**Background**

Clubs that run BMX racing for children lend bikes to riders of about ten. Most of those bikes are cut-down adult machines, heavy and too long in the reach. We want a youth BMX race bike: single speed, 20 inch wheels, ridden standing from the start gate over jumps and banked turns, and coasting in the air. We plan 3,000 a year.

**Goals**

- Carry a 55 kg rider (540 N) on either pedal, the saddle or the handlebar.
- Take a start push of 980 N on one pedal, with no damage to any part.
- Survive landings of 1,470 N on one wheel.
- Travel 3.5 to 4.5 m per crank turn.
- Take up drive within 8° of crank movement after coasting.
- Keep at least 110 mm between the ground and a level pedal at its lowest.
- Put the brake lever within 85 mm of the back of the grip, where the finger pulls.
- Let the chain be re-tensioned at the track with hand tools.

**Constraints**

- Mass with pedals: 9 kg at most. Overall length: 1.6 m at most, for the club trailer.
- Race rules: a hand brake on the rear wheel and closed bar ends.
- The front wheel must stay in the fork if its nuts work loose.
- Outdoor use in dust and mud, washed with a hose.
- Club spares must fit: 35-451 tyres; 3/8 inch axles with hubs 100 mm wide in front and 110 mm at the rear; 1-1/8 inch steerer; 22.2 mm bar; 25.4 mm seat post; 68 mm bracket shell threaded 1.37 inch × 24; 9/16 inch pedals; 1/2 × 3/32 inch chain.
- Factory cost: about 400 euros.

**Design reasoning**

**What the start gate does to the bike**

The start sets the drive loads. A 980 N push on a 155 mm crank, with a 39-tooth ring of 78.9 mm pitch radius, pulls the chain with 980 × 155 / 78.9 = 1,925 N. On a 16-tooth cog of 32.5 mm radius that is 63 N·m at the hub. The crank torque is 980 × 0.155 = 152 N·m, and from the left pedal all of it passes through the spindle.

Landings set the fork. With the steering axis 16° off vertical, 1,470 N on the front axle bends the steerer at its lower bearing by 1,470 × (319 sin 16° + 33 cos 16°) = 176 N·m.

**Gearing, pedals and length**

39:16 gives 2.44 × π × 0.52 = 3.98 m a turn. The bracket stands 290 mm high, so a level pedal clears the ground by 290 − 155 − 14.5 = 120 mm, counted to its pins. The wheelbase is 892 mm, with the rear axle 343 mm from the bracket. The head angle is 74° and the seat angle 71°.

**Choices that shape the rest**

| Question | Taken | Weighed against it | Why that loses |
|---|---|---|---|
| Main tubes | aluminium, 38 × 1.5 mm down tube, 0.46 g/mm | steel, 38 × 0.9 mm | 0.82 g/mm, against a 9 kg limit |
| Top tube | straight drawn oval, 35 × 27 × 1.8 mm | hydroformed taper | a die set to pay off over 3,000 frames a year |
| Brake | disc, with its caliper on a sliding carrier | rim brake on the seat stays | 13 mm of axle travel moves the rim 11 mm under the pads; its flat sidewall is about 7 mm tall |
| Driver bearings | two side by side, meeting on the chain line | one at each end of the driver | the outer one would take 82% of the pull, 1,575 N, against a static rating of 1,460 N |
| Ratchet | 24 teeth | 18 teeth | 20° / 2.44 = 8.2° at the crank |
| Outer pedal bearing | 608, 22 mm across, rated 1,370 N static, in a pedal 25 mm thick | 686, 13 mm across, in a pedal 17 mm thick | it takes 61% of the push, about 600 N, and all 980 N with the foot over it, against a static rating under 500 N |

**Keeping the chain tight under 1,925 N**

Adding or removing a pair of links moves the axle 12.7 mm, so the rear slots give it 13 mm. On each side a block slides in a recess of the dropout, pushed rearward by an M5 jack screw. The screws stay as stops, so the setting does not rest on nut friction alone. The caliper carrier is screwed to slots of the same travel in the left dropout and is reset after the axle.

**From cog to hub**

The cog sits on six splines of a driver. Each of its two 6901 bearings takes 963 N. Three pawls push on the ratchet ring. The line of each passes 13.5 mm from the axle, so each carries 63,000 / (3 × 13.5) = about 1,600 N when they share evenly. The ring is screwed into the hub in the direction in which the drive tightens it. A greased labyrinth, 0.3 mm a side, keeps mud out without rubbing, and the bearings have seals of their own.

The spindle is the hardest-worked shaft. At the root of its square, 13.9 mm across, the twist gives 152,000 / (0.208 × 13.9³) = 272 MPa in shear, before bending. It is therefore alloy steel, hardened, with run-outs of 8 mm radius.

**Fork and front wheel**

Steerer, crown and bearing cone are turned as one piece, so no joint sits at the point of highest bending. At the lower bearing the tube is 30 mm outside and 22 mm inside: 176,000 / 1,884 = 93 MPa. Two 28.6 × 2 mm legs are welded to the crown. Washers hook into holes 14 mm above the axle and hold the wheel if the nuts loosen.

**Materials and processes at 3,000 a year**

| Pieces | Material | Process | What it asks of the shape |
|---|---|---|---|
| Frame tubes, crossbar | aluminium 6061 | saw, bend the seat stays, cope, weld | one section each, close joints, vents |
| Fork legs, handlebar | aluminium 6061 | bend soft, weld, age | straights between bends |
| Head tube, bracket shell | aluminium 6061 | turn; finish after welding | stock on seats and faces |
| Dropouts, tensioners, carrier | aluminium 6061 | cut from plate, mill or drill | round inside corners |
| Cranks, hub shells, fork ends | aluminium 6061 | forge, machine | draft, one parting |
| Stem and its plate | aluminium 6061 | extrude, saw, mill, drill | one side view throughout |
| Rims | aluminium 6061 | extrude, roll, weld, drill | even walls |
| Steerer, seat post, bracket cups, lock ring | aluminium 6061 | turn | round about one axis |
| Spokes | stainless 304 | head, bend, roll the thread | radius at the elbow |
| Axles, spindle | 42CrMo4 | turn, harden, grind | round reliefs |
| Driver, ratchet ring, cog | 16MnCr5 | machine or laser cut, case harden | round roots at cog teeth and splines |
| Pawls | sintered steel | press, sinter, harden | small, even section |
| Chainring; rotor | 7075; stainless 420 | laser cut, then mill or harden | webs wider than the sheet is thick |
| Saddle; pedals | PP-GF30; PA6-GF30 | injection mould | draft, even walls |
| Grips, plugs, caps | TPE | injection mould | stretch instead of fasteners |

Welding softens 6061, so frame, fork, bar and rims are solution treated and aged to T6 afterwards. Head seats and shell threads are finished after that.

**What is bought**

Tyres, tubes, rim tape, chain, bearings, nipples, screws and nuts are bought. So is the brake, as one hydraulic set. A short-reach lever puts the blade 74 mm from the back of the grip.

**Order of assembly**

1. Weld, heat treat and straighten frame, fork and bar; finish the seats and threads; coat.
2. Lace and true the wheels; fit tubes and tyres.
3. Fit bearings and axles. Screw the ratchet ring into the rear hub, then add the driver with its cog, and the rotor.
4. Fit bracket cups and spindle, then chainring and cranks.
5. Fit fork, headset and stem. Set the preload with the top screw, then close the pinch screws. Clamp the bar.
6. Fit the front wheel with its hooked washers. Fit carrier and caliper, slide in the rear wheel, close and tension the chain, and centre the caliper.
7. Fit lever and hose, bleed the brake, then add grips, seat and pedals.

**Check against the brief**

| Target | Verdict |
|---|---|
| 540 N on pedal, saddle or bar | to be tested |
| 980 N start push, no damage | missed at the bracket bearings, see below |
| 1,470 N landing | to be tested; steerer 93 MPa by hand |
| 3.5 to 4.5 m a turn | met, 3.98 m |
| Drive within 8° | met, 15° / 2.44 = 6.2° |
| 110 mm under the pedal | met, 120 mm |
| Lever within 85 mm | met, 74 mm |
| Chain tension with hand tools | met: a spanner, a 2 mm pin, and hex keys for carrier and caliper |
| 9 kg | met, about 8.1 kg |
| 1.6 m long | met, 892 + 520 = 1,412 mm |
| Rear hand brake, closed bar ends | met |
| Front wheel stays in | met until a nut has backed off 4 mm, the length of the hook |
| Mud and hosing | to be tested |
| Club spares | met, standard sizes at each of these |
| 400 euros | not costed; straight drawn tubes, the sawn stem and the bought brake serve it |

The missed target is in the bracket bearings. The upper chain run falls 12.8° from ring to cog, 5.0° for the bracket's height and 7.8° for the sprockets, so part of its pull adds to the push. At the peak of a start the right bracket bearing sees √((2,412 + 2,319 sin 12.8°)² + (2,319 cos 12.8°)²) = 3,700 N from pedal and chain together, above its static rating of about 2,500 N. With the foot 23 mm further out, over the outer pedal bearing, the bracket bearing gets 980 × 23 / 61 = 370 N more of the push, about 4,000 N in all. Its size was chosen to fit the standard shell, but before release it must give way to a bearing with a static rating above this load. The model still has the small bearings on both sides of the bracket. Which ones fit the shell has to be worked out. They are wear parts and need watching.

Other trade-offs:

- Frame strength rests on the heat treatment after welding. A soft frame, fork or bar could break under a child, so hardness must be measured beside the welds in every treated batch before coating.
- Hubs, spokes and pedals are made, not bought, which works against the cost aim.
- The cog's spline is our own, so spare cogs come only from us.
- The bracket cups want a tool that takes all six notches.
- The brake hose must be opened to pass through its guides.

design.py (build123d, millimetres) builds the pieces and their assembly, and ends with product, the parts list, where each made piece names the folder of its shop programs. Its other words: bodies: what moves as one, the first standing still; joins: how the copies of a body hold; joints: a tree, each at 0 in the pose drawn; stops: copies that meet at the end of a range; couples: gears, screws, belts and cables; followers: pushed along until they touch; rolls: how it runs on the floor; springs: their two ends; cables: drawn only; order: each copy with the way it comes from, and how far; show: about six seconds of the product at work; stands: false if it is held, hung or bolted down; along: threaded on before the wire is fixed; seat: steadied by a rider; in_place: wound, tied or threaded where it sits; carries: the load of its use; yearly: how many are made in a year; spec: the ratings, loads, sizes and flows of such a product. Part 1 of 3:

FILE: design.py
"""Youth BMX race bike: welded aluminium frame, 451 wheels, ratchet hub and rear disc brake."""
from functools import cache
from math import acos, asin, atan2, cos, degrees, hypot, pi, radians, sin, tan

from build123d import *


# Layout. Sizes across the bike count from its middle plane
TYRE_R, WHEELBASE = 260, 892
BRACKET_X, BRACKET_Z = 342, 290
HEAD_ANGLE, SEAT_ANGLE = 74, 71
FORK_LENGTH, FORK_OFFSET = 315, 33
FRONT_HALF, REAR_HALF = 50, 55  # hubs 100 and 110 over the lock nuts
CRANK_POSE, LEFT_PEDAL_POSE, FRONT_VALVE, REAR_VALVE = 9, -25, 260, 118

# Standard threads: diameter, pitch
AXLE_THREAD = (9.525, 0.977)  # 3/8 x 26
BRACKET_THREAD = (34.8, 1.058)  # 1.37 x 24, left-handed on the drive side
PEDAL_THREAD = (14.29, 1.27)  # 9/16 x 20, left-handed on the left
PULLER_THREAD = (22, 1)  # for a crank puller, ISO 6695
SPOKE_THREAD = (2.3, 0.454)  # FG 2.3, 56 to the inch, rolled up from 14 gauge wire
LOCK_THREAD, RATCHET_THREAD = (30, 1), (45, 1)
BEARINGS = {"6001": (12, 28, 8), "6901": (12, 24, 6), "6903": (17, 30, 7), "608": (8, 22, 7)}  # sealed
HOUSING_FITS = {"6001": -0.015, "6901": -0.012, "6903": 0.02, "608": -0.06}  # N7 in the hubs, M7 in the driver, H7 in the cups, tight in the pedals
SEATS = {name: (od + HOUSING_FITS[name], width) for name, (_, od, width) in BEARINGS.items()}
SLIP_FIT, TIGHT_FIT = -0.02, 0.01  # shafts in their bearings

# Welds are TIG seams, drawn without their beads, and dressed flush under the caliper carrier
HEAD_D, HEAD_BAND_D, HEAD_BORE, HEAD_LENGTH = 45, 48, 38, 118
HEADSET = (30.5, 41.8, 8)  # IS42 cartridge with 45 degree seats
HEADSET_CONE, HEAD_SEAT_D = 1.5, 42
HEAD_SEAT_DEPTH = HEADSET[2] - HEADSET_CONE - (HEAD_SEAT_D - HEADSET[1]) / 2
HEAD_VENTS, VENT_D = [((-HEAD_D / 2, 0, z), (1, 0, 0), 6, 6) for z in (22, 52, 90)], 3  # at, along, diameter, depth
SHELL_D, SHELL_HALF, SHELL_BORE, SHELL_TAPPED = 41, 34, 33.7, 13  # 68 mm bracket shell
SEAT_TUBE_D, SEAT_TUBE_BORE, SEAT_TUBE_LENGTH, SEAT_SLIT = 28.6, 25.4, 205, 28  # for a 1 inch post
SEAT_TUBE_WALL, SEAT_TUBE_BORED = 1.8, 112
SLIT = 2
TOP_TUBE_WIDTH, TOP_TUBE_DEPTH, TOP_TUBE_WALL, TOP_TUBE_CORNER = 27, 35, 1.8, 13
TOP_TUBE_AT_SEAT, TOP_TUBE_AT_HEAD = 152, 93
DOWN_TUBE_D, DOWN_TUBE_WALL, DOWN_TUBE_ANGLE = 38, 1.5, 37.7
GUSSET_AT, GUSSET_ANGLE, GUSSET_NOSE = 410, 14, 6  # cut from the same oval tube as the top tube, with a blunt nose to weld to
GUIDE_D, GUIDE_WALL, GUIDE_LENGTH, GUIDE_MITRE, GUIDES_AT = 8, 1, 14, 30, (76, 236, 396)
STAY_WIDTH, STAY_WALL, STAY_CORNER, STAY_VENT_AT = 15, 1.6, 7, 20
CHAIN_STAY_DEPTH, CHAIN_STAY_START, CHAIN_STAY_SPREAD, CHAIN_STAY_DROP = 28, (46, 2), 17, 5
SEAT_STAY_DEPTH, SEAT_STAY_START, SEAT_STAY_AT_SEAT = 21, (66, 55.5), 156
SEAT_STAY_KNEE, SEAT_STAY_BEND_R, SEAT_STAY_SPREAD = 85, 150, 4
DROPOUT_T, DROPOUT_FLOOR, DROPOUT_EDGE_R, DROPOUT_EYE, DROPOUT_EYE_D = 15, 6, 3, (9.5, 25), 9
AXLE_SLOT, AXLE_TRAVEL, RECESS_WIDTH, RECESS_FRONT = 9.8, (-10, 3), 22.5, 40  # the travel takes up a pair of links
CARRIER_SCREWS = [(20, 26), (48, 41)]  # in slots, so that the caliper follows the axle
TENSIONER_T, TENSIONER_WIDTH, TENSIONER_ENDS, TENSIONER_HOLE = 10, 22, (-17, 30), 10.2
JACK_HEAD, JACK_LENGTH, JACK_DEPTH = (8.5, 6.5), 20, 22

# Fork and steering, along the steering axis from the foot of the head tube
STEERER_D, STEERER_WALL, STEERER_TOP = 28.6, 3.3, 165  # 1-1/8 inch
STEERER_BORE = STEERER_D + 0.2  # of what slips over the steerer
CROWN_D, CROWN_FOOT, RACE_SEAT_D = 34, -49, 30
LEG_D, LEG_WALL, LEG_BEND_R, LEG_ROOT, LEG_KNEE, LEG_FOOT = 28.6, 2, 65, -12, -60, -272
FORK_END_T, FORK_END_WEB, FORK_END_FACE, FORK_END_BORE = 6, 8, 24, (18, 28)
WASHER_T, HOOK_AT, HOOK_HOLE = 1.5, 14, 5  # hooked washers keep the front wheel in if its nuts come loose
RING_TOP, COVER_TOP, STEM_FOOT = 120, 126, 134
STAR_NUT_D, STAR_NUT_TOP, STAR_NUT_SEAT = 24, 152, 32
STEM_HEIGHT, STEM_WIDTH, STEM_REACH, STEM_BACK, STEM_JAW = 36, 40, 40, -27, 23
PINCH_X, PINCH_Z, PINCH_SEAT = -20, 9, 9
FLUTE_ENDS, FLUTE_R, FLUTE_DEPTH = (-4, 13), 8, 1.5
PLATE_SCREWS, PLATE_EAR, PLATE_TAPPED, PLATE_CROWN = (24, 34), 12, 14, 18.5
CAP_T = 3
BAR_D, BAR_WALL, BAR_BEND_R, BAR_TILT = 22.2, 3, 45, 5  # 7/8 inch
BAR_HALF, BAR_FOOT, BAR_KNEE, BAR_RISE, BACK_SWEEP, UP_SWEEP = 295, 62, 105, 128, 10, 2
CROSSBAR_D, CROSSBAR_WALL, CROSSBAR_Z = 19, 3, 84
GRIP_D, GRIP_BORE, GRIP_LENGTH, GRIP_FLANGE_D = 31, 21.7, 115, 44  # stretched over the bar
LEVER_AT, LEVER_DIP, LEVER_PIVOT, LEVER_PULL = 128, 45, (42, -8), 18
LEVER_REACH = 74  # from the back of the grip, for a child's hand

# Seat, along the seat tube from the bracket
POST_D, POST_BORE, POST_LENGTH = SEAT_TUBE_BORE - 0.1, 21, 150
COLLAR_D, COLLAR_HEIGHT, COLLAR_SCREW_X, COLLAR_LUG, COLLAR_SEAT = 35, 15, -22, 18, 7
SADDLE_AT, SADDLE_WALL, SOCKET_BORE, SOCKET_FOOT, SOCKET_FLOOR = 250, 3, POST_D - 0.1, -22, 18
SADDLE_PIN_D, SADDLE_PIN_LENGTH, SADDLE_PIN_AT = 4, 32, -12
KEELS, KEEL_PITCH, KEEL_FOOT = 3, 8, 2
SADDLE_ROWS = [(-115, -49, 35, 54), (-85, -51, 37, 57), (-55, -53, 34, 55), (-25, -56, 30, 46), (5, -38, 26, 33), (35, -22, 24.5, 24),
               (65, -13, 25.5, 20), (88, -10, 26.5, 19), (102, -6, 23, 15), (113, -4, 11, 8)]
SADDLE_EDGE = [(-112, 43), (-90, 15), (-60, -4), (-30, -11), (-8, -7), (15, 2), (55, 9), (115, 12)]

BEAD_R, RIM_INNER_R, RIM_OUTER_R, RIM_HALF, RIM_BED = 225.5, 214, 231.5, 11.5, 3.2  # ETRTO 451
WELL_R, WELL_HALF, BEAD_INNER, TAPE_T = 222.3, 3.5, 6.8, 0.5  # the beads drop into the well as the tyre goes on
SPOKES, CROSSES, SPOKE_D, SPOKE_HOLE = 36, 3, 2, 2.4
SPOKE_HEAD, SPOKE_ELBOW, SPOKE_KNEE, SPOKE_BEND_R, SPOKE_THREADED = (3.8, 1.2), 4.5, 8, 2, 10
NIPPLE_R, NIPPLE_HOLE, NIPPLE_ACCESS, NIPPLE_REACH, VALVE_HOLE = 218, 4.3, 7, 9, 6.5
FLANGE_T, FLANGE_LAND, HUB_BORE, AXLE_BODY_D, AXLE_RELIEF_D = 3, 3.5, 20, 15, 8.3
FRONT_FLANGE, REAR_FLANGE = (21, 30), (29, 24)  # radius of the spoke holes, distance from the middle
LOCK_NUT_T, LOCK_NUT_NOSE, DRIVER_NUT_T, DRIVER_NUT_NOSE = 8, 2.5, 6, 1
FRONT_END, REAR_END, DRIVE_END = FRONT_HALF - LOCK_NUT_T, REAR_HALF - LOCK_NUT_T, REAR_HALF - DRIVER_NUT_T
ROTOR_D, ROTOR_T, ROTOR_Z, ROTOR_CIRCLE, ROTOR_BOSS_D = 120, 1.8, -40, 44, 34  # six-bolt disc mount
ROTOR_FLANGE_D, ROTOR_FLANGE_T, ROTOR_NECK_D = 54, 8.5, 36
PAD_GAP, PAD_ANGLE, PAD_R = 0.3, 80, 53
POSTS, POST_FACE, POST_TAPPED = (-4, 70.2), 39, 12  # post mount: two M6 screws 74.2 apart
MOUNT_ANGLE, MOUNT_T, CALIPER_FOOT = 22, 11, 9

# Freewheel
HUB_BEARING_Z, RATCHET_Z, HUB_MOUTH, HUB_MOUTH_D = 17, 26, 38.5, 46
SEAL_GAP, SEAL_Z, SEAL_GROOVE_D, SEAL_LIP_D = 0.3, 36.5, 43.5, 50  # a greased labyrinth between driver and hub, which do not touch
RATCHET_T, RATCHET_PILOT, RATCHET_TEETH, RATCHET_TIP_R, RATCHET_ROOT_R = 8, 2, 24, 17.8, 19.6
CARRIER_D, CARRIER_Z, DRIVER_FLANGE_Z, DRIVER_END = 34.6, 26.5, 34.5, 50
PAWLS, PAWL_AT, PAWL_HEEL_D, PAWL_WIDTH, PAWL_LENGTH, PAWL_FOLD = 3, 13.6, 4.6, 7.5, 11, 16
PAWL_BELLY, SPRING_AT, SPRING_D, SPRING_WIRE, SPRING_FREE, SPRING_FITTED, SPRING_HOLE = -0.8, -5.5, 2.6, 0.3, 6.2, 5, 3
SPLINE_D, SPLINES, SPLINE_NOTCH_D, SPLINE_NOTCH_R = 34, 6, 6, 18.3
LOCK_RING_D, LOCK_RING_T, HOOK_NOTCH_D = 40, 6, 5

# Drive
PITCH, ROLLER_D, LINKS, CHAIN_LINE, TOOTH_T, TOOTH_HEIGHT = 12.7, 7.75, 82, 43, 2, 3  # chain 1/2 x 3/32 inch
RING_TEETH, COG_TEETH, RING_T, RING_REBATE_R, RING_WINDOW_R = 39, 16, 3, 73, 64
BOLT_CIRCLE, RING_BOLTS, RING_BOLT_HOLE = 110, 5, 10
CRANK_LENGTH, CRANK_Z, CRANK_T, SPIDER_T, CRANK_DRAFT = 155, 55, 14, 6, 6
CRANK_BOSS, CRANK_BOSS_D, CRANK_RECESS_Z, PULLER_TAPPED = -15, 32, 4, 8
RING_BOSS, RING_BOLT_BORE, RING_BOLT_SEAT, PEDAL_SEAT_D = -10, 12.5, 4, 24
SQUARE, SQUARE_TAPER, SQUARE_GRIP = 12.65, 2, 0.04  # JIS square taper, which the bolt draws tight
SPINDLE_END, SPINDLE_BODY_D, SPINDLE_TAPPED, SQUARE_ROOT, RUN_OUT_R = 56.5, 20, 14.5, 39, 8  # 113 long
CUP_FLANGE_D, CUP_FLANGE_T, CUP_LENGTH, CUP_FLOAT = 40, 3, 10, 0.1
PEDAL_LENGTH, PEDAL_T, PEDAL_INNER, PEDAL_OUTER, PEDAL_BAR = 92, 25, 9.3, 94, 4
PEDAL_COLLAR, PEDAL_FLATS, PEDAL_BEARING_Z, PEDAL_BUSH, PEDAL_MOUTH_D = 9, 15, 71, (12, 14, 10), 23
PEDAL_BUSH_SEAT, PEDAL_BUSH_END, PEDAL_JOURNAL, PEDAL_FILLET = PEDAL_BUSH[1] - 0.08, 21, PEDAL_BUSH[0] - 0.05, 1.5

# Places. Pieces that turn about a cross axis have their z toward the drive side
SIDE, FLIP, ROUND = Rot(90, 0, 0), Rot(180, 0, 0), Rot(0, 180, 0)
REAR = Pos(0, 0, TYRE_R) * SIDE
FRONT = Pos(WHEELBASE, 0, TYRE_R) * SIDE
BRACKET = Pos(BRACKET_X, 0, BRACKET_Z) * SIDE
HEAD = Pos(WHEELBASE, 0, TYRE_R) * Rot(0, HEAD_ANGLE - 90, 0) * Pos(-FORK_OFFSET, 0, FORK_LENGTH)
SEAT = Pos(BRACKET_X, 0, BRACKET_Z) * Rot(0, SEAT_ANGLE - 90, 0)
STEM = HEAD * Pos(0, 0, STEM_FOOT + STEM_HEIGHT / 2)
BAR = STEM * Pos(STEM_REACH, 0, 0) * Rot(0, -BAR_TILT, 0)
CRANK = BRACKET * Rot(0, 0, CRANK_POSE)
MOUNT = Rot(0, 0, MOUNT_ANGLE) * Pos(0, 0, MOUNT_T / 2 - REAR_HALF)  # about the rear axle: y along the posts
STAY_Y = REAR_HALF + DROPOUT_T / 2
COG_Z = CHAIN_LINE - TOOTH_T / 2
UP = (Align.CENTER, Align.CENTER, Align.MIN)


def point(place, x=0, y=0, z=0):
    return (place * Pos(x, y, z)).position


def polar(r, angle, z=0):
    return Vector(r * cos(radians(angle)), r * sin(radians(angle)), z)


def aimed(start, end):
    """The place at start whose x points to end and whose y is level."""
    way = Vector(end) - Vector(start)
    return Location(Plane(start, x_dir=way, z_dir=way.cross(Vector(0, 0, 1).cross(way))))


TOP_TUBE = aimed(point(SEAT, z=TOP_TUBE_AT_SEAT), point(HEAD, z=TOP_TUBE_AT_HEAD)) * SIDE
DOWN_TUBE = BRACKET * Rot(0, 0, DOWN_TUBE_ANGLE)
GUSSET = DOWN_TUBE * Pos(GUSSET_AT, -DOWN_TUBE_D / 2) * Rot(0, 0, -GUSSET_ANGLE) * Pos(GUSSET_NOSE, TOP_TUBE_DEPTH / 2)
SEAT_STAY = aimed(point(REAR, *SEAT_STAY_START), point(SEAT, z=SEAT_STAY_AT_SEAT))


def chain_stay_place(side):
    """side, here and below: 1 is the drive side, -1 the brake side."""
    return aimed(point(REAR, *CHAIN_STAY_START, side * STAY_Y), point(BRACKET, 0, -CHAIN_STAY_DROP, side * CHAIN_STAY_SPREAD))


def guide_place(x):
    return TOP_TUBE * Pos(x, -(TOP_TUBE_DEPTH + GUIDE_D) / 2)


# ---------------------------------------------------------------- Shapes that many pieces share
def outline(*corners):
    """A face through corners (x, y) or (x, y, radius)."""
    points = [c[:2] for c in corners]
    clockwise = sum(a[0] * b[1] - a[1] * b[0] for a, b in zip(points, points[1:] + points[:1])) < 0
    with BuildSketch() as face:
        Polygon(*(points[::-1] if clockwise else points), align=None)
        for x, y, *radius in corners:
            if radius:
                fillet(face.vertices().sort_by_distance((x, y, 0))[0], radius[0])
    return face.sketch


def turned(*corners):
    """A body round z through corners (diameter, z) or (diameter, z, radius)."""
    with BuildPart() as body:
        with BuildSketch(Plane.XZ):
            add(outline(*[(d / 2, *rest) for d, *rest in corners]))
        revolve(axis=Axis.Z)
    return body.part


def both_ends(*corners):
    """The corners, and their mirror image about z = 0."""
    return [*corners, *[(d, -z, *r) for d, z, *r in reversed(corners) if z]]


def sleeve(d, bore, start, end):
    return turned((bore, start), (d, start), (d, end), (bore, end))


def drilled(at, along, d, depth):
    """The room that a 118 degree drill leaves."""
    return Plane(at, z_dir=along) * turned((0, 0), (d, 0), (d, depth), (0, depth + 0.3 * d))


def tube_section(d, wall):
    with BuildSketch() as section:
        Circle(d / 2)
        Circle(d / 2 - wall, mode=Mode.SUBTRACT)
    return section.sketch


def stay_section(depth):
    with BuildSketch() as section:
        RectangleRounded(STAY_WIDTH, depth, STAY_CORNER)
        offset(amount=-STAY_WALL, mode=Mode.SUBTRACT)
    return section.sketch


def bent(points, radius, section):
    """The section swept along straights and bends, its x toward the first bend."""
    a, b, c = map(Vector, points[:3])
    with BuildPart() as body:
        with BuildLine() as path:
            FilletPolyline(*points, radius=radius)
        with BuildSketch(Plane(a, x_dir=(b - a).cross(c - b).cross(b - a), z_dir=b - a)):
            add(section)
        sweep(path=path.line)
    return body.part


def skin(rows, wall=0):
    """A smooth body along x through elliptical rows, or the room inside its wall."""
    with BuildPart() as body:
        for x, low, high, half in rows:
            with BuildSketch(Plane.YZ.offset(x)), Locations(((low + high) / 2, 0)):
                Ellipse((high - low) / 2 - wall, half - wall)
        loft()
    return body.part


def coped(body, place, *mates):
    """The body at place, cut to fit round each mate (its place, its diameter)."""
    with BuildPart() as tube:
        add(body)
        for mate, d in mates:
            with Locations(place.inverse() * mate):
                Cylinder(d / 2, 500, align=UP if mate is SEAT else Align.CENTER, mode=Mode.SUBTRACT)
    return tube.solids().sort_by(SortBy.VOLUME)[-1]


# ---------------------------------------------------------------- Frame
def make_head_tube(stock=0):
    half, d = HEAD_LENGTH / 2, HEAD_SEAT_D - 2 * stock
    seat = half - HEAD_SEAT_DEPTH
    with BuildPart() as tube:
        with Locations((0, 0, half)):
            add(turned(*both_ends((HEAD_D, half - 8), (HEAD_BAND_D, half - 4), (HEAD_BAND_D, half - 0.5), (HEAD_BAND_D - 1, half), (d, half),
                                  (d, seat), (HEAD_BORE, seat - (d - HEAD_BORE) / 2))))
        add([drilled(*vent) for vent in HEAD_VENTS], mode=Mode.SUBTRACT)
    return tube.part


def make_bracket_shell(stock=0):
    d, floor, end = BRACKET_THREAD[0], SHELL_HALF - SHELL_TAPPED, SHELL_HALF + stock
    return turned(*both_ends((SHELL_D, SHELL_HALF - 0.5), (SHELL_D - 1 - 2 * stock, end), (d, end), (d, floor), (SHELL_BORE, floor)))


def make_seat_tube():
    with BuildPart() as tube:
        add(sleeve(SEAT_TUBE_D, SEAT_TUBE_D - 2 * SEAT_TUBE_WALL, 0, SEAT_TUBE_LENGTH))
        with Locations((0, 0, SEAT_TUBE_LENGTH)):
            Hole(SEAT_TUBE_BORE / 2, SEAT_TUBE_BORED)
        with BuildSketch(Plane.YZ), Locations((0, SEAT_TUBE_LENGTH)):
            SlotCenterToCenter(2 * SEAT_SLIT, SLIT, rotation=90)
        extrude(amount=-SEAT_TUBE_D, mode=Mode.SUBTRACT)
    return coped(tube.part, SEAT, (BRACKET, SHELL_D))


def oval_section():
    with BuildSketch() as section:
        RectangleRounded(TOP_TUBE_DEPTH, TOP_TUBE_WIDTH, TOP_TUBE_CORNER)
        offset(amount=-TOP_TUBE_WALL, mode=Mode.SUBTRACT)
    return section.sketch


def oval_tube(length):
    with BuildPart() as tube:
        with BuildSketch(Plane.YZ):
            add(oval_section())
        extrude(amount=length)
    return tube.part


TOP_TUBE_MATES = [(SEAT, SEAT_TUBE_D), (HEAD, HEAD_D)]
DOWN_TUBE_MATES = [(BRACKET, SHELL_D), *TOP_TUBE_MATES]
GUSSET_MATES = [(DOWN_TUBE * Pos(GUSSET_AT, 0) * Rot(0, 90, 0), DOWN_TUBE_D), (HEAD, HEAD_D)]


def make_top_tube():
    return coped(oval_tube(point(TOP_TUBE.inverse() * HEAD, z=TOP_TUBE_AT_HEAD).X), TOP_TUBE, *TOP_TUBE_MATES)


def make_down_tube():
    with BuildPart() as tube:
        with BuildSketch(Plane.YZ):
            add(tube_section(DOWN_TUBE_D, DOWN_TUBE_WALL))
        extrude(amount=point(DOWN_TUBE.inverse() * HEAD, z=HEAD_LENGTH / 2).X)
    return coped(tube.part, DOWN_TUBE, *DOWN_TUBE_MATES)


def make_gusset():
    """It rides under the down tube, against the head tube."""
    return coped(oval_tube(point(GUSSET.inverse() * HEAD).X), GUSSET, *GUSSET_MATES)


def make_hose_guide():
    with BuildPart() as guide:
        with BuildSketch(Plane.YZ):
            add(tube_section(GUIDE_D, GUIDE_WALL))
        extrude(amount=GUIDE_LENGTH, both=True)
        for end in (1, -1):
            split(bisect_by=Plane((end * GUIDE_LENGTH / 2, 0, 0), z_dir=(-end, tan(radians(GUIDE_MITRE)), 0)))
    return guide.part


def chain_stay_butt(side):
    """The face of the dropout, as the chain stay sees it."""
    return Plane(chain_stay_place(side).inverse() * REAR * Location(Plane.YZ.offset(CHAIN_STAY_START[0])))


def chain_stay_vent(side):
    return (STAY_VENT_AT, side * STAY_WIDTH / 2, 0), (0, -side, 0), VENT_D, 4


def make_chain_stay(side):
    place = chain_stay_place(side)
    with BuildPart() as stay:
        with BuildSketch(Plane.YZ.offset(-10)):
            add(stay_section(CHAIN_STAY_DEPTH))
        extrude(amount=10 + point(place.inverse() * BRACKET).X + 5)
        split(bisect_by=chain_stay_butt(side))
        add(drilled(*chain_stay_vent(side)), mode=Mode.SUBTRACT)
    return coped(stay.part, place, (BRACKET, SHELL_D))

def seat_stay_path(side):
    length = point(SEAT_STAY.inverse() * SEAT, z=SEAT_STAY_AT_SEAT).X
    return [(0, -side * STAY_Y, 0), (SEAT_STAY_KNEE, -side * STAY_Y, 0), (length, -side * SEAT_STAY_SPREAD, 0)]


def seat_stay_vent(side):
    return (STAY_VENT_AT, -side * REAR_HALF, 0), (0, -side, 0), VENT_D, 4


def make_seat_stay(side):
    with BuildPart() as stay:
        add(bent(seat_stay_path(side), SEAT_STAY_BEND_R, stay_section(SEAT_STAY_DEPTH)))
        add(drilled(*seat_stay_vent(side)), mode=Mode.SUBTRACT)
    return coped(stay.part, SEAT_STAY, (SEAT, SEAT_TUBE_D))

def dropout_outline(side):
    """On the brake side a web between the stays takes the caliper carrier."""
    upper, lower = (tuple(point(REAR.inverse() * SEAT_STAY, z=k * SEAT_STAY_DEPTH / 2))[:2] for k in (1, -1))
    x, y = CHAIN_STAY_START
    return outline((-22, 20, 8), (-20, -18, 6), (34, -18, 20), (x, y - CHAIN_STAY_DEPTH / 2), (x, y + CHAIN_STAY_DEPTH / 2), (26, 23, 4.5) if side > 0 else (40, 20, 4), lower, upper)


def dropout_recess():
    return outline((-40, -RECESS_WIDTH / 2), (RECESS_FRONT, -RECESS_WIDTH / 2, 6), (RECESS_FRONT, RECESS_WIDTH / 2, 6), (-40, RECESS_WIDTH / 2))


def dropout_slot():
    with BuildSketch() as slot:
        SlotCenterPoint((-15, 0), (AXLE_TRAVEL[1], 0), AXLE_SLOT)
    return slot.sketch


def dropout_holes(side):
    with BuildSketch() as holes:
        if side > 0:
            with Locations(DROPOUT_EYE):
                Circle(DROPOUT_EYE_D / 2)
        else:
            with Locations(*CARRIER_SCREWS), Locations((sum(AXLE_TRAVEL) / 2, 0)):
                SlotCenterToCenter(AXLE_TRAVEL[1] - AXLE_TRAVEL[0], 6.6)
    return holes.sketch


def make_dropout(side):
    with BuildPart() as dropout:
        extrude(dropout_outline(side), DROPOUT_T)
        rim = dropout.edges().group_by(Axis.Z)[-1]
        butts = [rim.sort_by_distance((*at, DROPOUT_T))[0] for at in (CHAIN_STAY_START, SEAT_STAY_START)]
        fillet([e for e in rim if e not in butts], DROPOUT_EDGE_R)
        with BuildSketch(Plane.XY.offset(DROPOUT_FLOOR)):
            add(dropout_recess())
        with BuildSketch():
            add(dropout_slot())
            add(dropout_holes(side))
        extrude(amount=DROPOUT_T, mode=Mode.SUBTRACT)
        if side < 0:
            mirror(about=Plane.XY, mode=Mode.REPLACE)
    return dropout.part


def make_tensioner():
    (back, front), half = TENSIONER_ENDS, TENSIONER_WIDTH / 2
    with BuildPart() as block:
        with BuildSketch():
            add(outline((back, -half, 3), (front, -half, 7), (front, half, 7), (back, half, 3)))
            Circle(TENSIONER_HOLE / 2, mode=Mode.SUBTRACT)
        extrude(amount=TENSIONER_T)
        add(drilled((front, 0, TENSIONER_T / 2), (-1, 0, 0), 5, JACK_DEPTH), mode=Mode.SUBTRACT)
    return block.part


def mount_outline():
    """Two posts, and a bar that passes between the caliper and the rotor's screws."""
    rear, front = POSTS
    return outline((rear - 6, 30, 4), (rear - 6, POST_FACE, 1), (rear + 7, POST_FACE, 2), (21, 28, 8), (45, 28, 8), (front - 8, POST_FACE, 2), (front + 6, POST_FACE, 1),
                   (front + 6, 20, 6), (64, 12, 8), (27, 7, 5), (18, 22, 20), (3, 30, 8))


POST_HOLES = [((x, POST_FACE, 0), (0, -1, 0), depth) for x, depth in zip(POSTS, (POST_TAPPED + 4, POST_TAPPED + 2))]
POST_PLACES = [MOUNT * Pos(x, POST_FACE) * Rot(-90, 0, 0) for x in POSTS]
MOUNT_HOLES = [tuple(point(MOUNT.inverse(), *at))[:2] for at in CARRIER_SCREWS]


def make_caliper_carrier():
    with BuildPart() as carrier:
        extrude(mount_outline(), MOUNT_T / 2, both=True)
        with Locations(*MOUNT_HOLES):
            Hole(3)
        add([drilled(at, along, 6, depth) for at, along, depth in POST_HOLES], mode=Mode.SUBTRACT)
    return carrier.part


# ---------------------------------------------------------------- Fork and steering
LEG_Y = FRONT_HALF + FORK_END_T / 2
LEG_PATH = [(0, 0, LEG_ROOT), (0, LEG_Y, LEG_KNEE), (0, LEG_Y, LEG_FOOT)]
LEG_VENT = ((0, LEG_Y - LEG_D / 2, LEG_FOOT + STAY_VENT_AT), (0, 1, 0), VENT_D, 5)
FORK_END_AXLE = (FORK_OFFSET, -FORK_LENGTH - LEG_FOOT)
FORK_END_HOOK = (FORK_OFFSET, FORK_END_AXLE[1] + HOOK_AT)


def steerer_body():
    """Crown, the cone of the lower bearing and the steerer tube are one piece."""
    cone, bore = HEADSET[0] + 2 * HEADSET_CONE, STEERER_D - 2 * STEERER_WALL
    return turned((bore, CROWN_FOOT), (CROWN_D, CROWN_FOOT), (CROWN_D, -5), (38, -3), (38, -1), (cone + 2, -1), (RACE_SEAT_D, (cone - RACE_SEAT_D) / 2, 1),
                  (RACE_SEAT_D, 10), (STEERER_D, 30), (STEERER_D, STEERER_TOP), (bore, STEERER_TOP))


def make_steerer():
    with BuildPart() as steerer:
        add(steerer_body())
        add(drilled((0, 0, STEERER_TOP), (0, 0, -1), STAR_NUT_D, STAR_NUT_SEAT), mode=Mode.SUBTRACT)
    return steerer.part


def make_fork_leg():
    with BuildPart() as leg:
        add(bent(LEG_PATH, LEG_BEND_R, tube_section(LEG_D, LEG_WALL)))
        add(drilled(*LEG_VENT), mode=Mode.SUBTRACT)
    return coped(leg.part, HEAD, (HEAD, CROWN_D))


def fork_end_forging(stock=0):
    """The round foot of the leg along -y, and the web that holds the axle."""
    x, y = FORK_END_AXLE
    with BuildPart() as end:
        with BuildSketch():
            add(outline((0, -3), (12, -3), (x + 28, y + 5, 15), (x + 4, y - 20, 15), (0, y - 2)))
        extrude(amount=FORK_END_WEB / 2, taper=CRANK_DRAFT)
        mirror(about=Plane.XY)
        with Locations(Rot(-90, 0, 0)):
            add(turned((0, y - 5), (23, y - 5, 10), (LEG_D, 0), *[(LEG_D, stock)] * bool(stock), (0, 2 * stock)))
    return end.part


def fork_end_slot(width, past=0):
    x, y = FORK_END_AXLE
    with BuildSketch() as slot:
        SlotCenterPoint((x, y - 20), (x, y + past), width)
    return slot.sketch


def make_fork_end():
    with BuildPart() as end:
        add(fork_end_forging())
        extrude(fork_end_slot(AXLE_SLOT), FORK_END_WEB, both=True, mode=Mode.SUBTRACT)
        for plane in (Plane.XY.offset(FORK_END_T / 2), Plane.XY.offset(-FORK_END_T / 2 - 2)):
            with BuildSketch(plane):
                add(fork_end_slot(FORK_END_FACE, HOOK_AT / 2))
            extrude(amount=2, mode=Mode.SUBTRACT)
        with Locations(FORK_END_HOOK):
            Hole(HOOK_HOLE / 2)
        add(drilled((0, 0, 0), (0, -1, 0), *FORK_END_BORE), mode=Mode.SUBTRACT)
    return end.part


def make_centring_ring():
    cone = HEADSET[0] + 2 * HEADSET_CONE
    with BuildPart() as ring:
        add(turned((STEERER_D, HEAD_LENGTH - 4), (HEADSET[0] - 0.2, HEAD_LENGTH - 4), (HEADSET[0] - 0.2, HEAD_LENGTH - HEADSET_CONE - 0.1),
                   (cone + 1, HEAD_LENGTH + 0.5), (cone + 1, RING_TOP), (STEERER_D, RING_TOP)))
        with Locations((STEERER_D / 2, 0, HEAD_LENGTH)):
            Box(10, SLIT, 10, mode=Mode.SUBTRACT)
    return ring.part


def make_dust_cover():
    bore, foot = STEERER_BORE, HEAD_LENGTH + 0.6
    return turned((bore, RING_TOP), (40, RING_TOP), (40, foot), (46, foot), (46, RING_TOP + 1, 2), (36, COVER_TOP), (bore, COVER_TOP))


def make_stem_spacer():
    return sleeve(35, STEERER_BORE, COVER_TOP, STEM_FOOT)


def make_top_cap():
    return turned((6.6, -2), (STEERER_D - 0.4, -2), (STEERER_D - 0.4, 0), (34, 0), (34, 1), (24, CAP_T), (13.5, CAP_T), (6.6, CAP_T - 3.45))


def stem_profile():
    """Seen from the side, without the bar's groove."""
    half, face = STEM_HEIGHT / 2, STEM_REACH - SLIT / 2
    return outline((STEM_BACK, -half, 2), (19, -half, 3), (24, -STEM_JAW, 4), (face, -STEM_JAW), (face, STEM_JAW), (24, STEM_JAW, 4), (19, half, 3), (STEM_BACK, half, 2))


def stem_plan():
    half = STEM_WIDTH / 2
    return outline((STEM_BACK, -12, 5), (-12, -half, 15), (STEM_REACH, -half), (STEM_REACH, half), (-12, half, 15), (STEM_BACK, 12, 5))


def pinch_hole(seat):
    """Counterbore, clearance hole and M5 thread along y, across a slit at y = 0."""
    return Rot(-90, 0, 0) * turned((0, 25), (9, 25), (9, seat), (5.5, seat), (5.5, 0), (5, 0), (5, -25), (0, -25))


PLATE_HOLES = [(j * PLATE_SCREWS[0] / 2, k * PLATE_SCREWS[1] / 2) for j in (1, -1) for k in (1, -1)]


def make_stem():
    with BuildPart() as stem:
        with BuildSketch(Plane.XZ):
            add(stem_profile())
            with Locations((STEM_REACH, 0)):
                Circle(BAR_D / 2, mode=Mode.SUBTRACT)
        extrude(amount=STEM_WIDTH / 2, both=True)
        extrude(stem_plan(), STEM_HEIGHT, both=True, mode=Mode.INTERSECT)
        Hole(STEERER_D / 2)
        with Locations((STEM_BACK, 0, 0)):
            Box(-2 * STEM_BACK, SLIT, STEM_HEIGHT, mode=Mode.SUBTRACT)
        with Locations((PINCH_X, 0, PINCH_Z), (PINCH_X, 0, -PINCH_Z)):
            add(pinch_hole(PINCH_SEAT), mode=Mode.SUBTRACT)
        back, front = FLUTE_ENDS
        with Locations(*[Location((0, k * (STEM_WIDTH / 2 + FLUTE_R - FLUTE_DEPTH), 0), (0, 90, 0)) for k in (1, -1)]):
            add(turned((0, back - FLUTE_R), (2 * FLUTE_R, back - FLUTE_R, FLUTE_R - 0.1), (2 * FLUTE_R, front + FLUTE_R, FLUTE_R - 0.1), (0, front + FLUTE_R)), mode=Mode.SUBTRACT)
        for y, z in PLATE_HOLES:
            add(drilled((STEM_REACH - SLIT / 2, y, z), (-1, 0, 0), 6, PLATE_TAPPED + 2), mode=Mode.SUBTRACT)
    return stem.part


def plate_profile():
    return outline((SLIT / 2, -STEM_JAW), (PLATE_EAR, -STEM_JAW, 1), (PLATE_EAR, -11.5, 0.5), (PLATE_CROWN, -7, 6), (PLATE_CROWN, 7, 6), (PLATE_EAR, 11.5, 0.5), (PLATE_EAR, STEM_JAW, 1), (SLIT / 2, STEM_JAW))


def make_stem_plate():
    with BuildPart() as plate:
        with BuildSketch(Plane.XZ):
            add(plate_profile())
            Circle(BAR_D / 2, mode=Mode.SUBTRACT)
        extrude(amount=STEM_WIDTH / 2, both=True)
        with Locations(Plane.YZ.offset(PLATE_EAR)), Locations(*PLATE_HOLES):
            Hole(6.6 / 2)
    return plate.part


def bar_half(side):
    run = BAR_HALF - BAR_KNEE
    return [Vector(0, -side * BAR_FOOT, 0), Vector(0, -side * BAR_KNEE, BAR_RISE),
            Vector(-run * tan(radians(BACK_SWEEP)), -side * BAR_HALF, BAR_RISE + run * tan(radians(UP_SWEEP)))]


CROSSBAR_VENT = ((0, 0, -CROSSBAR_D / 2), (0, 0, 1), VENT_D, 4)
BAR_PATH = [*reversed(bar_half(1)), *bar_half(-1)]


def riser(side):
    """In the bar: the place on a riser's axis at the crossbar."""
    foot, knee, _ = bar_half(side)
    return Location(Plane(foot + (knee - foot) * (CROSSBAR_Z / BAR_RISE), x_dir=(1, 0, 0), z_dir=knee - foot))


def bar_end(side):
    """The place at the end of the bar, z outward and x forward."""
    _, knee, end = bar_half(side)
    return BAR * Location(Plane(end, x_dir=Vector(0, 0, side).cross(end - knee), z_dir=end - knee))


def make_handlebar():
    return bent(BAR_PATH, BAR_BEND_R, tube_section(BAR_D, BAR_WALL))


def make_crossbar():
    with BuildPart() as bar:
        with BuildSketch(Plane.XZ):
            add(tube_section(CROSSBAR_D, CROSSBAR_WALL))
        extrude(amount=riser(-1).position.Y, both=True)
        add(drilled(*CROSSBAR_VENT), mode=Mode.SUBTRACT)
    return coped(bar.part, Pos(0, 0, CROSSBAR_Z), (riser(1), BAR_D), (riser(-1), BAR_D))


def make_grip():
    return turned((GRIP_BORE, 0), (GRIP_BORE, -GRIP_LENGTH), (GRIP_FLANGE_D, -GRIP_LENGTH, 1), (GRIP_FLANGE_D, 3 - GRIP_LENGTH, 1), (GRIP_D, 4 - GRIP_LENGTH, 3),
                  (GRIP_D, -9), (GRIP_D + 2, -7), (GRIP_D + 2, 0, 2.5))


def make_bar_plug():
    bore = BAR_D - 2 * BAR_WALL
    barbs = [corner for z in (-9, -5, -1) for corner in ((bore + 0.8, z - 2), (bore + 0.8, z - 0.5), (bore - 0.3, z))]
    return turned((0, 0), (bore - 4.4, 0), (bore - 4, -14), (bore - 1, -14), *barbs, (bore - 0.1, 0), (24, 0), (23.6, 2.5, 1.5), (0, 2.5))


# ---------------------------------------------------------------- Seat
def collar_outline():
    with BuildSketch() as face:
        Circle(COLLAR_D / 2)
        add(outline((0, -COLLAR_LUG / 2), (0, COLLAR_LUG / 2), (COLLAR_SCREW_X - 6, COLLAR_LUG / 2, 3), (COLLAR_SCREW_X - 6, -COLLAR_LUG / 2, 3)))
    return face.sketch


def make_seat_collar():
    with BuildPart() as collar:
        extrude(collar_outline(), COLLAR_HEIGHT)
        Hole(SEAT_TUBE_D / 2)
        with Locations((COLLAR_SCREW_X, 0, 0)):
            Box(20, SLIT, COLLAR_HEIGHT, align=UP, mode=Mode.SUBTRACT)
        with Locations((COLLAR_SCREW_X, 0, COLLAR_HEIGHT / 2)):
            add(pinch_hole(COLLAR_SEAT), mode=Mode.SUBTRACT)
    return collar.part


POST_PIN_HOLE = ((0, -POST_D / 2, SADDLE_PIN_AT - SOCKET_FLOOR), (0, 1, 0), SADDLE_PIN_D, POST_D)
SADDLE_PIN_HOLE = ((0, SADDLE_PIN_AT, -SADDLE_PIN_LENGTH / 2), (0, 0, 1), SADDLE_PIN_D, SADDLE_PIN_LENGTH)


def make_seat_post():
    with BuildPart() as post:
        add(sleeve(POST_D, POST_BORE, -POST_LENGTH, 0))
        add(drilled(*POST_PIN_HOLE), mode=Mode.SUBTRACT)
    return post.part


def saddle_room():
    """The room under the shell; its nose ends one wall sooner."""
    return skin([(x - SADDLE_WALL * max(x - 88, 0) / 40, *rest) for x, *rest in SADDLE_ROWS], SADDLE_WALL)


def over_saddle_edge():
    """All that lies above the saddle's lower edge."""
    (x0, y0), (x1, y1) = SADDLE_EDGE[0], SADDLE_EDGE[-1]
    with BuildPart() as zone:
        with BuildSketch():
            with BuildLine():
                Spline(*SADDLE_EDGE)
                Polyline((x1, y1), (150, y1), (150, 80), (-150, 80), (-150, y0), (x0, y0))
            make_face()
        extrude(amount=100, both=True)
    return zone.part


def saddle_socket():
    """The sleeve for the post as it is moulded, and the keels that carry nose and tail"""
    with BuildPart() as socket:
        with BuildSketch(Plane.YZ), GridLocations(0, KEEL_PITCH, 1, KEELS):
            add(outline((0, -0.9), (45, -1.5), (45, 1.5), (0, 0.9)))
        extrude(amount=90, both=True)
        extrude(outline((-80, 45), (-80, 36), (-14, KEEL_FOOT), (14, KEEL_FOOT), (80, 24), (80, 45)), KEELS * KEEL_PITCH / 2, both=True, mode=Mode.INTERSECT)
        with Locations(Rot(-90, 0, 0)):
            add(turned((0, SOCKET_FOOT), (31.5, SOCKET_FOOT), (33, 45), (0, 45)))
            add(turned((0, SOCKET_FOOT), (SOCKET_BORE - 0.1, SOCKET_FOOT), (SOCKET_BORE - 0.9, SOCKET_FLOOR), (POST_D - 2.4, SOCKET_FLOOR), (POST_D - 3, 45), (0, 45)), mode=Mode.SUBTRACT)
    return socket.part


def make_saddle():
    with BuildPart() as saddle:
        add(skin(SADDLE_ROWS))
        add(saddle_room(), mode=Mode.SUBTRACT)
        add(over_saddle_edge(), mode=Mode.INTERSECT)
        add(saddle_socket() & skin(SADDLE_ROWS, SADDLE_WALL / 2) + Rot(-90, 0, 0) * sleeve(40, 0, SOCKET_FOOT, 0))
        add(Rot(-90, 0, 0) * sleeve(SOCKET_BORE, 0, SOCKET_FOOT, SOCKET_FLOOR), mode=Mode.SUBTRACT)
        add(drilled(*SADDLE_PIN_HOLE), mode=Mode.SUBTRACT)
    return saddle.part


# ---------------------------------------------------------------- Wheels
def lacing(flange):
    """For each spoke: the seat of its head, the way through the flange, its nipple, and whether it leaves on the outside."""
    r, z = flange
    for k in range(SPOKES):
        angle, side, lead = (k + 0.5) * 360 / SPOKES, (1, -1)[k % 2], (1, -1)[k // 2 % 2]
        seat = polar(r, angle + lead * CROSSES * 720 / SPOKES, side * (z - lead * FLANGE_T / 2))
        yield seat, Vector(0, 0, side * lead), polar(NIPPLE_R, angle), lead > 0


def spoke_plane(seat, way, end):
    return Plane(seat, x_dir=(end.X - seat.X, end.Y - seat.Y, 0), z_dir=way)


def spoke_places(flange, outer):
    return [Location(spoke_plane(seat, way, end)) for seat, way, end, out in lacing(flange) if out == outer]


def nipple_places(flange):
    return [Location(Plane(end, z_dir=end - point(Location(spoke_plane(seat, way, end)), SPOKE_KNEE * outer, 0, SPOKE_ELBOW))) for seat, way, end, outer in lacing(flange)]


def nipple_seat(d):
    """The height of the 90 degree cone under a nipple's head, at diameter d."""
    return d / 2 - 3.8


def spoke_path(flange, outer):
    """An outer spoke lies along the flange, and is set toward the rim at its edge."""
    seat, way, end, _ = next(s for s in lacing(flange) if s[3] == outer)
    return [(0, 0, -SPOKE_HEAD[1]), (0, 0, SPOKE_ELBOW), *[(SPOKE_KNEE, 0, SPOKE_ELBOW)] * outer, (hypot(end.X - seat.X, end.Y - seat.Y), 0, (end - seat).dot(way))]


def make_spoke(flange, outer):
    with BuildSketch() as wire:
        Circle(SPOKE_D / 2)
    with BuildPart() as spoke:
        *_, knee, tip = path = [Vector(p) for p in spoke_path(flange, outer)]
        add(bent(path, SPOKE_BEND_R, wire.sketch))
        with Locations(Plane(tip, z_dir=knee - tip)):
            Cylinder(SPOKE_THREAD[0] / 2, SPOKE_THREADED, align=UP)
        with Locations((0, 0, -SPOKE_HEAD[1])):
            Cylinder(SPOKE_HEAD[0] / 2, SPOKE_HEAD[1], align=UP)
    return spoke.part


def rim_section():
    """Double wall with bead hooks, in (radius, across)."""
    with BuildSketch() as section:
        add(outline(*both_ends((RIM_INNER_R, 7, 7), (221, RIM_HALF, 8), (RIM_OUTER_R, RIM_HALF, 0.8), (RIM_OUTER_R, 9, 0.5), (230, 9, 0.5), (229, 10), (BEAD_R, 10), (BEAD_R, BEAD_INNER), (WELL_R, WELL_HALF))))
        add(outline(*both_ends((RIM_INNER_R + RIM_BED, 7.5, 3), (221.3, 10.1, 3), (224.2, 10.1, 0.5), (224.2, BEAD_INNER + 0.6), (WELL_R - 1.3, WELL_HALF + 0.6))), mode=Mode.SUBTRACT)
    return section.sketch


VALVE = (Vector(BEAD_R + 1, 0, 0), Vector(-1, 0, 0), VALVE_HOLE, 15)

def make_rim(flange):
    """Each nipple has an access hole in the tyre bed, and a seat and a hole aimed along its spoke."""
    with BuildPart() as rim:
        with BuildSketch(Plane.XZ):
            add(rim_section())
        revolve(axis=Axis.Z)
        add(drilled(*VALVE), mode=Mode.SUBTRACT)
        with Locations(*nipple_places(flange)):
            add(turned((0, NIPPLE_REACH), (NIPPLE_ACCESS, NIPPLE_REACH), *[(d, nipple_seat(d)) for d in (NIPPLE_ACCESS, NIPPLE_HOLE)], (NIPPLE_HOLE, -7), (0, -7)), mode=Mode.SUBTRACT)
    return rim.part


def cut_spoke_holes(flange):
    with Locations(*[(seat.X, seat.Y, flange[1] * seat.Z / abs(seat.Z)) for seat, *_ in lacing(flange)]):
        Cylinder(SPOKE_HOLE / 2, FLANGE_T, mode=Mode.SUBTRACT)


def flange_corners(flange):
    """Round the rim of a spoke flange, from its inner face to its outer."""
    d, z = 2 * (flange[0] + FLANGE_LAND), flange[1]
    return [(d, z - FLANGE_T / 2), (d, z + FLANGE_T / 2)]

def front_hub_body():
    (od, width), z = SEATS["6001"], FRONT_FLANGE[1]
    return turned(*both_ends((24, 0, 120), (30, z - FLANGE_T / 2, 3), *flange_corners(FRONT_FLANGE), (34, z + FLANGE_T / 2), (34, FRONT_END - 1), (32, FRONT_END),
                             (od, FRONT_END), (od, FRONT_END - width), (HUB_BORE, FRONT_END - width)))


def make_front_hub():
    with BuildPart() as hub:
        add(front_hub_body())
        cut_spoke_holes(FRONT_FLANGE)
    return hub.part


def rear_hub_body(threaded=True):
    (od, width), z = SEATS["6001"], REAR_FLANGE[1]
    inner, outer, flange = z - FLANGE_T / 2, z + FLANGE_T / 2, flange_corners(REAR_FLANGE)
    core, run_out = RATCHET_THREAD[0] - 1.08 * RATCHET_THREAD[1], RATCHET_Z + RATCHET_PILOT - 0.5
    seat = [(RATCHET_THREAD[0], RATCHET_Z + RATCHET_T), (RATCHET_THREAD[0], run_out), (core, run_out)] if threaded else [(core, RATCHET_Z + RATCHET_T)]
    return turned((od, -REAR_END), (ROTOR_BOSS_D - 1, -REAR_END), (ROTOR_BOSS_D, 0.5 - REAR_END), (ROTOR_BOSS_D, ROTOR_Z), (ROTOR_FLANGE_D, ROTOR_Z),
                  (ROTOR_FLANGE_D, ROTOR_Z + ROTOR_FLANGE_T), (ROTOR_NECK_D, ROTOR_Z + ROTOR_FLANGE_T), (ROTOR_NECK_D, -outer), *[(d, -z) for d, z in reversed(flange)], (28, -inner, 3), (38, inner, 3), *flange, (51, outer),
                  (51, HUB_MOUTH - 0.5), (50, HUB_MOUTH), (HUB_MOUTH_D + 0.6, HUB_MOUTH), (HUB_MOUTH_D, HUB_MOUTH - 1),
                  (HUB_MOUTH_D, RATCHET_Z + RATCHET_T), *seat, (core, RATCHET_Z), (od, RATCHET_Z), (od, HUB_BEARING_Z),
                  (HUB_BORE, HUB_BEARING_Z), (HUB_BORE, width - REAR_END), (od, width - REAR_END))


ROTOR_HOLES = [polar(ROTOR_CIRCLE / 2, 60 * k) for k in range(6)]


def make_rear_hub():
    with BuildPart() as hub:
        add(rear_hub_body())
        cut_spoke_holes(REAR_FLANGE)
        with Locations((0, 0, ROTOR_Z)), Locations(*ROTOR_HOLES):
            Cylinder(2.5, ROTOR_FLANGE_T, align=UP, mode=Mode.SUBTRACT)
    return hub.part


def axle(ends, left, right, tip, stock):
    """Shoulders at left and right, bearing seats out to ends (drive side first), a round relief, threads out to tip."""
    d, seat = AXLE_THREAD[0], BEARINGS["6001"][0] + SLIP_FIT + 2 * stock
    stub, other = ([(seat, end - 1), (seat - 1, end - 0.5), (AXLE_RELIEF_D, end - 0.5, 1), (AXLE_RELIEF_D, end + 1.4, 1), (d, end + 2.4), (d, tip - 1), (d - 2, tip), (0, tip)] for end in ends)
    return turned((AXLE_BODY_D, right), (seat, right), *stub, *[(d, -z, *r) for d, z, *r in reversed(other)], (seat, left), (AXLE_BODY_D, left))


def make_front_axle(stock=0):
    shoulder = FRONT_END - BEARINGS["6001"][2]
    return axle((FRONT_END, FRONT_END), -shoulder, shoulder, FRONT_HALF + FORK_END_T + WASHER_T + 13, stock)


def make_rear_axle(stock=0):
    return axle((DRIVE_END, REAR_END), BEARINGS["6001"][2] - REAR_END, HUB_BEARING_Z, REAR_HALF + DROPOUT_FLOOR + TENSIONER_T + 13, stock)


def make_rotor():
    with BuildPart() as rotor:
        with BuildSketch():
            Circle(ROTOR_D / 2)
            Circle(ROTOR_BOSS_D / 2 + 0.2, mode=Mode.SUBTRACT)
            with Locations(*ROTOR_HOLES):
                Circle(2.65, mode=Mode.SUBTRACT)
            for r, start in ((56, 0), (50.5, 7.5)):
                with PolarLocations(r, 24, start):
                    Circle(2, mode=Mode.SUBTRACT)
            with PolarLocations(0, 6):
                add(outline(*[(*tuple(polar(r, a))[:2], f) for r, a, f in ((28, 8, 2), (46, 34, 2), (46.5, 57, 30), (46, 80, 2), (28, 48, 3))]), mode=Mode.SUBTRACT)
        extrude(amount=ROTOR_T)
    return rotor.part


# ---------------------------------------------------------------- Freewheel
DRIVER_SEAT_Z = DRIVE_END - 2 * BEARINGS["6901"][2]  # the two bearings meet on the chain line and share its pull
PAWL_Z = DRIVER_FLANGE_Z - 0.2 - PAWL_WIDTH
PAWL_PLACES = [Rot(0, 0, 360 * k / PAWLS) * Pos(PAWL_AT, 0, PAWL_Z) for k in range(PAWLS)]
SPRING_FOOT = Location(Plane((PAWL_BELLY - SPRING_FITTED, SPRING_AT, PAWL_WIDTH / 2), z_dir=(1, 0, 0)))
SPRING_HOLES = [(point(p * SPRING_FOOT, z=SPRING_FITTED), -Plane(p * SPRING_FOOT).z_dir, SPRING_HOLE, SPRING_FITTED) for p in PAWL_PLACES]


def pawl_reach(r):
    """The angle from the pawl's heel at which its tip crosses the radius r."""
    return degrees(acos((PAWL_AT ** 2 + r ** 2 - PAWL_LENGTH ** 2) / (2 * PAWL_AT * r)))


RATCHET = [tuple(polar(r, 360 * k / RATCHET_TEETH - pawl_reach(r) - 0.4))[:2] for k in range(RATCHET_TEETH) for r in (RATCHET_TIP_R, RATCHET_ROOT_R)]


def ratchet_blank():
    """The drive screws it tighter against the hub's shoulder."""
    d, bore = RATCHET_THREAD[0], 2 * RATCHET_TIP_R - 0.2
    return turned((bore, 0), (d - 1.4, 0), (d - 1.4, RATCHET_PILOT), (d, RATCHET_PILOT + 0.7), (d, RATCHET_T), (bore, RATCHET_T))


def make_ratchet_ring():
    with BuildPart() as ring:
        add(ratchet_blank())
        extrude(outline(*RATCHET), RATCHET_T, both=True, mode=Mode.SUBTRACT)
    return ring.part


def make_pawl():
    tip = polar(RATCHET_ROOT_R, -pawl_reach(RATCHET_ROOT_R)) - Vector(PAWL_AT, 0)
    with BuildPart() as pawl:
        with BuildSketch():
            Circle(PAWL_HEEL_D / 2)
            add(outline((PAWL_BELLY, 0), (PAWL_BELLY, 1.2 * tip.Y), (1.2 * tip.X - 0.45, 1.2 * tip.Y), (1.5, 0)))
            Circle(PAWL_LENGTH, mode=Mode.INTERSECT)
        extrude(amount=PAWL_WIDTH)
    return pawl.part


def make_pawl_spring():
    return sleeve(SPRING_D, SPRING_D - 2 * SPRING_WIRE, 0, SPRING_FITTED)


def pawl_pocket():
    """About the pawl's heel: its socket, and the room that it folds into."""
    with BuildSketch() as pocket:
        Circle(PAWL_HEEL_D / 2 + 0.1)
        add(outline((-1.6, 0), (-1.6, -2.4), (-3.9, -4.2, 1.6), (-3.9, -18), (7, -18), (7, -2.2), (2.05, -2.2), (2.05, 0)))
    return pocket.sketch


def driver_body(stock=0):
    d, od, neck = LOCK_THREAD[0], SEATS["6901"][0] - 2 * stock, COG_Z + TOOTH_T - 0.2
    flange, lip = HUB_MOUTH_D - 2 * SEAL_GAP, HUB_MOUTH + SEAL_GAP + 0.2
    groove = [(flange, SEAL_Z - 1), (SEAL_GROOVE_D, SEAL_Z - 1), (SEAL_GROOVE_D, SEAL_Z + 1), (flange, SEAL_Z + 1)]
    return turned((15.2, CARRIER_Z), (CARRIER_D, CARRIER_Z), (CARRIER_D, DRIVER_FLANGE_Z), (flange, DRIVER_FLANGE_Z), *groove, (flange, lip),
                  (SEAL_LIP_D, lip), (SEAL_LIP_D, lip + 1.2), (40, lip + 1.7), (40, COG_Z), (SPLINE_D, COG_Z), (SPLINE_D, neck), (d - 1.6, neck), (d - 1.6, neck + 1.5), (d, neck + 1.5), (d, DRIVER_END - 0.5),
                  (d - 1, DRIVER_END), (od, DRIVER_END), (od, DRIVER_SEAT_Z), (20, DRIVER_SEAT_Z), (20, DRIVER_SEAT_Z - 1), (15.2, DRIVER_SEAT_Z - 1))


def make_driver():
    with BuildPart() as driver:
        add(driver_body())
        with BuildSketch(Plane.XY.offset(CARRIER_Z)), PolarLocations(PAWL_AT, PAWLS):
            add(pawl_pocket())
        extrude(amount=DRIVER_FLANGE_Z - CARRIER_Z, mode=Mode.SUBTRACT)
        add([drilled(*hole) for hole in SPRING_HOLES], mode=Mode.SUBTRACT)
        with Locations((0, 0, COG_Z)), PolarLocations(SPLINE_NOTCH_R, SPLINES):
            Cylinder(SPLINE_NOTCH_D / 2, TOOTH_T, align=UP, mode=Mode.SUBTRACT)
    return driver.part


def make_axle_sleeve():
    return sleeve(14.5, 12.1, HUB_BEARING_Z + BEARINGS["6001"][2], DRIVER_SEAT_Z)


def hook_places(d):
    """Six notches for a hook spanner in a rim of diameter d."""
    return [Pos(polar(d / 2 + 0.5, 30 + 60 * k)) for k in range(6)]
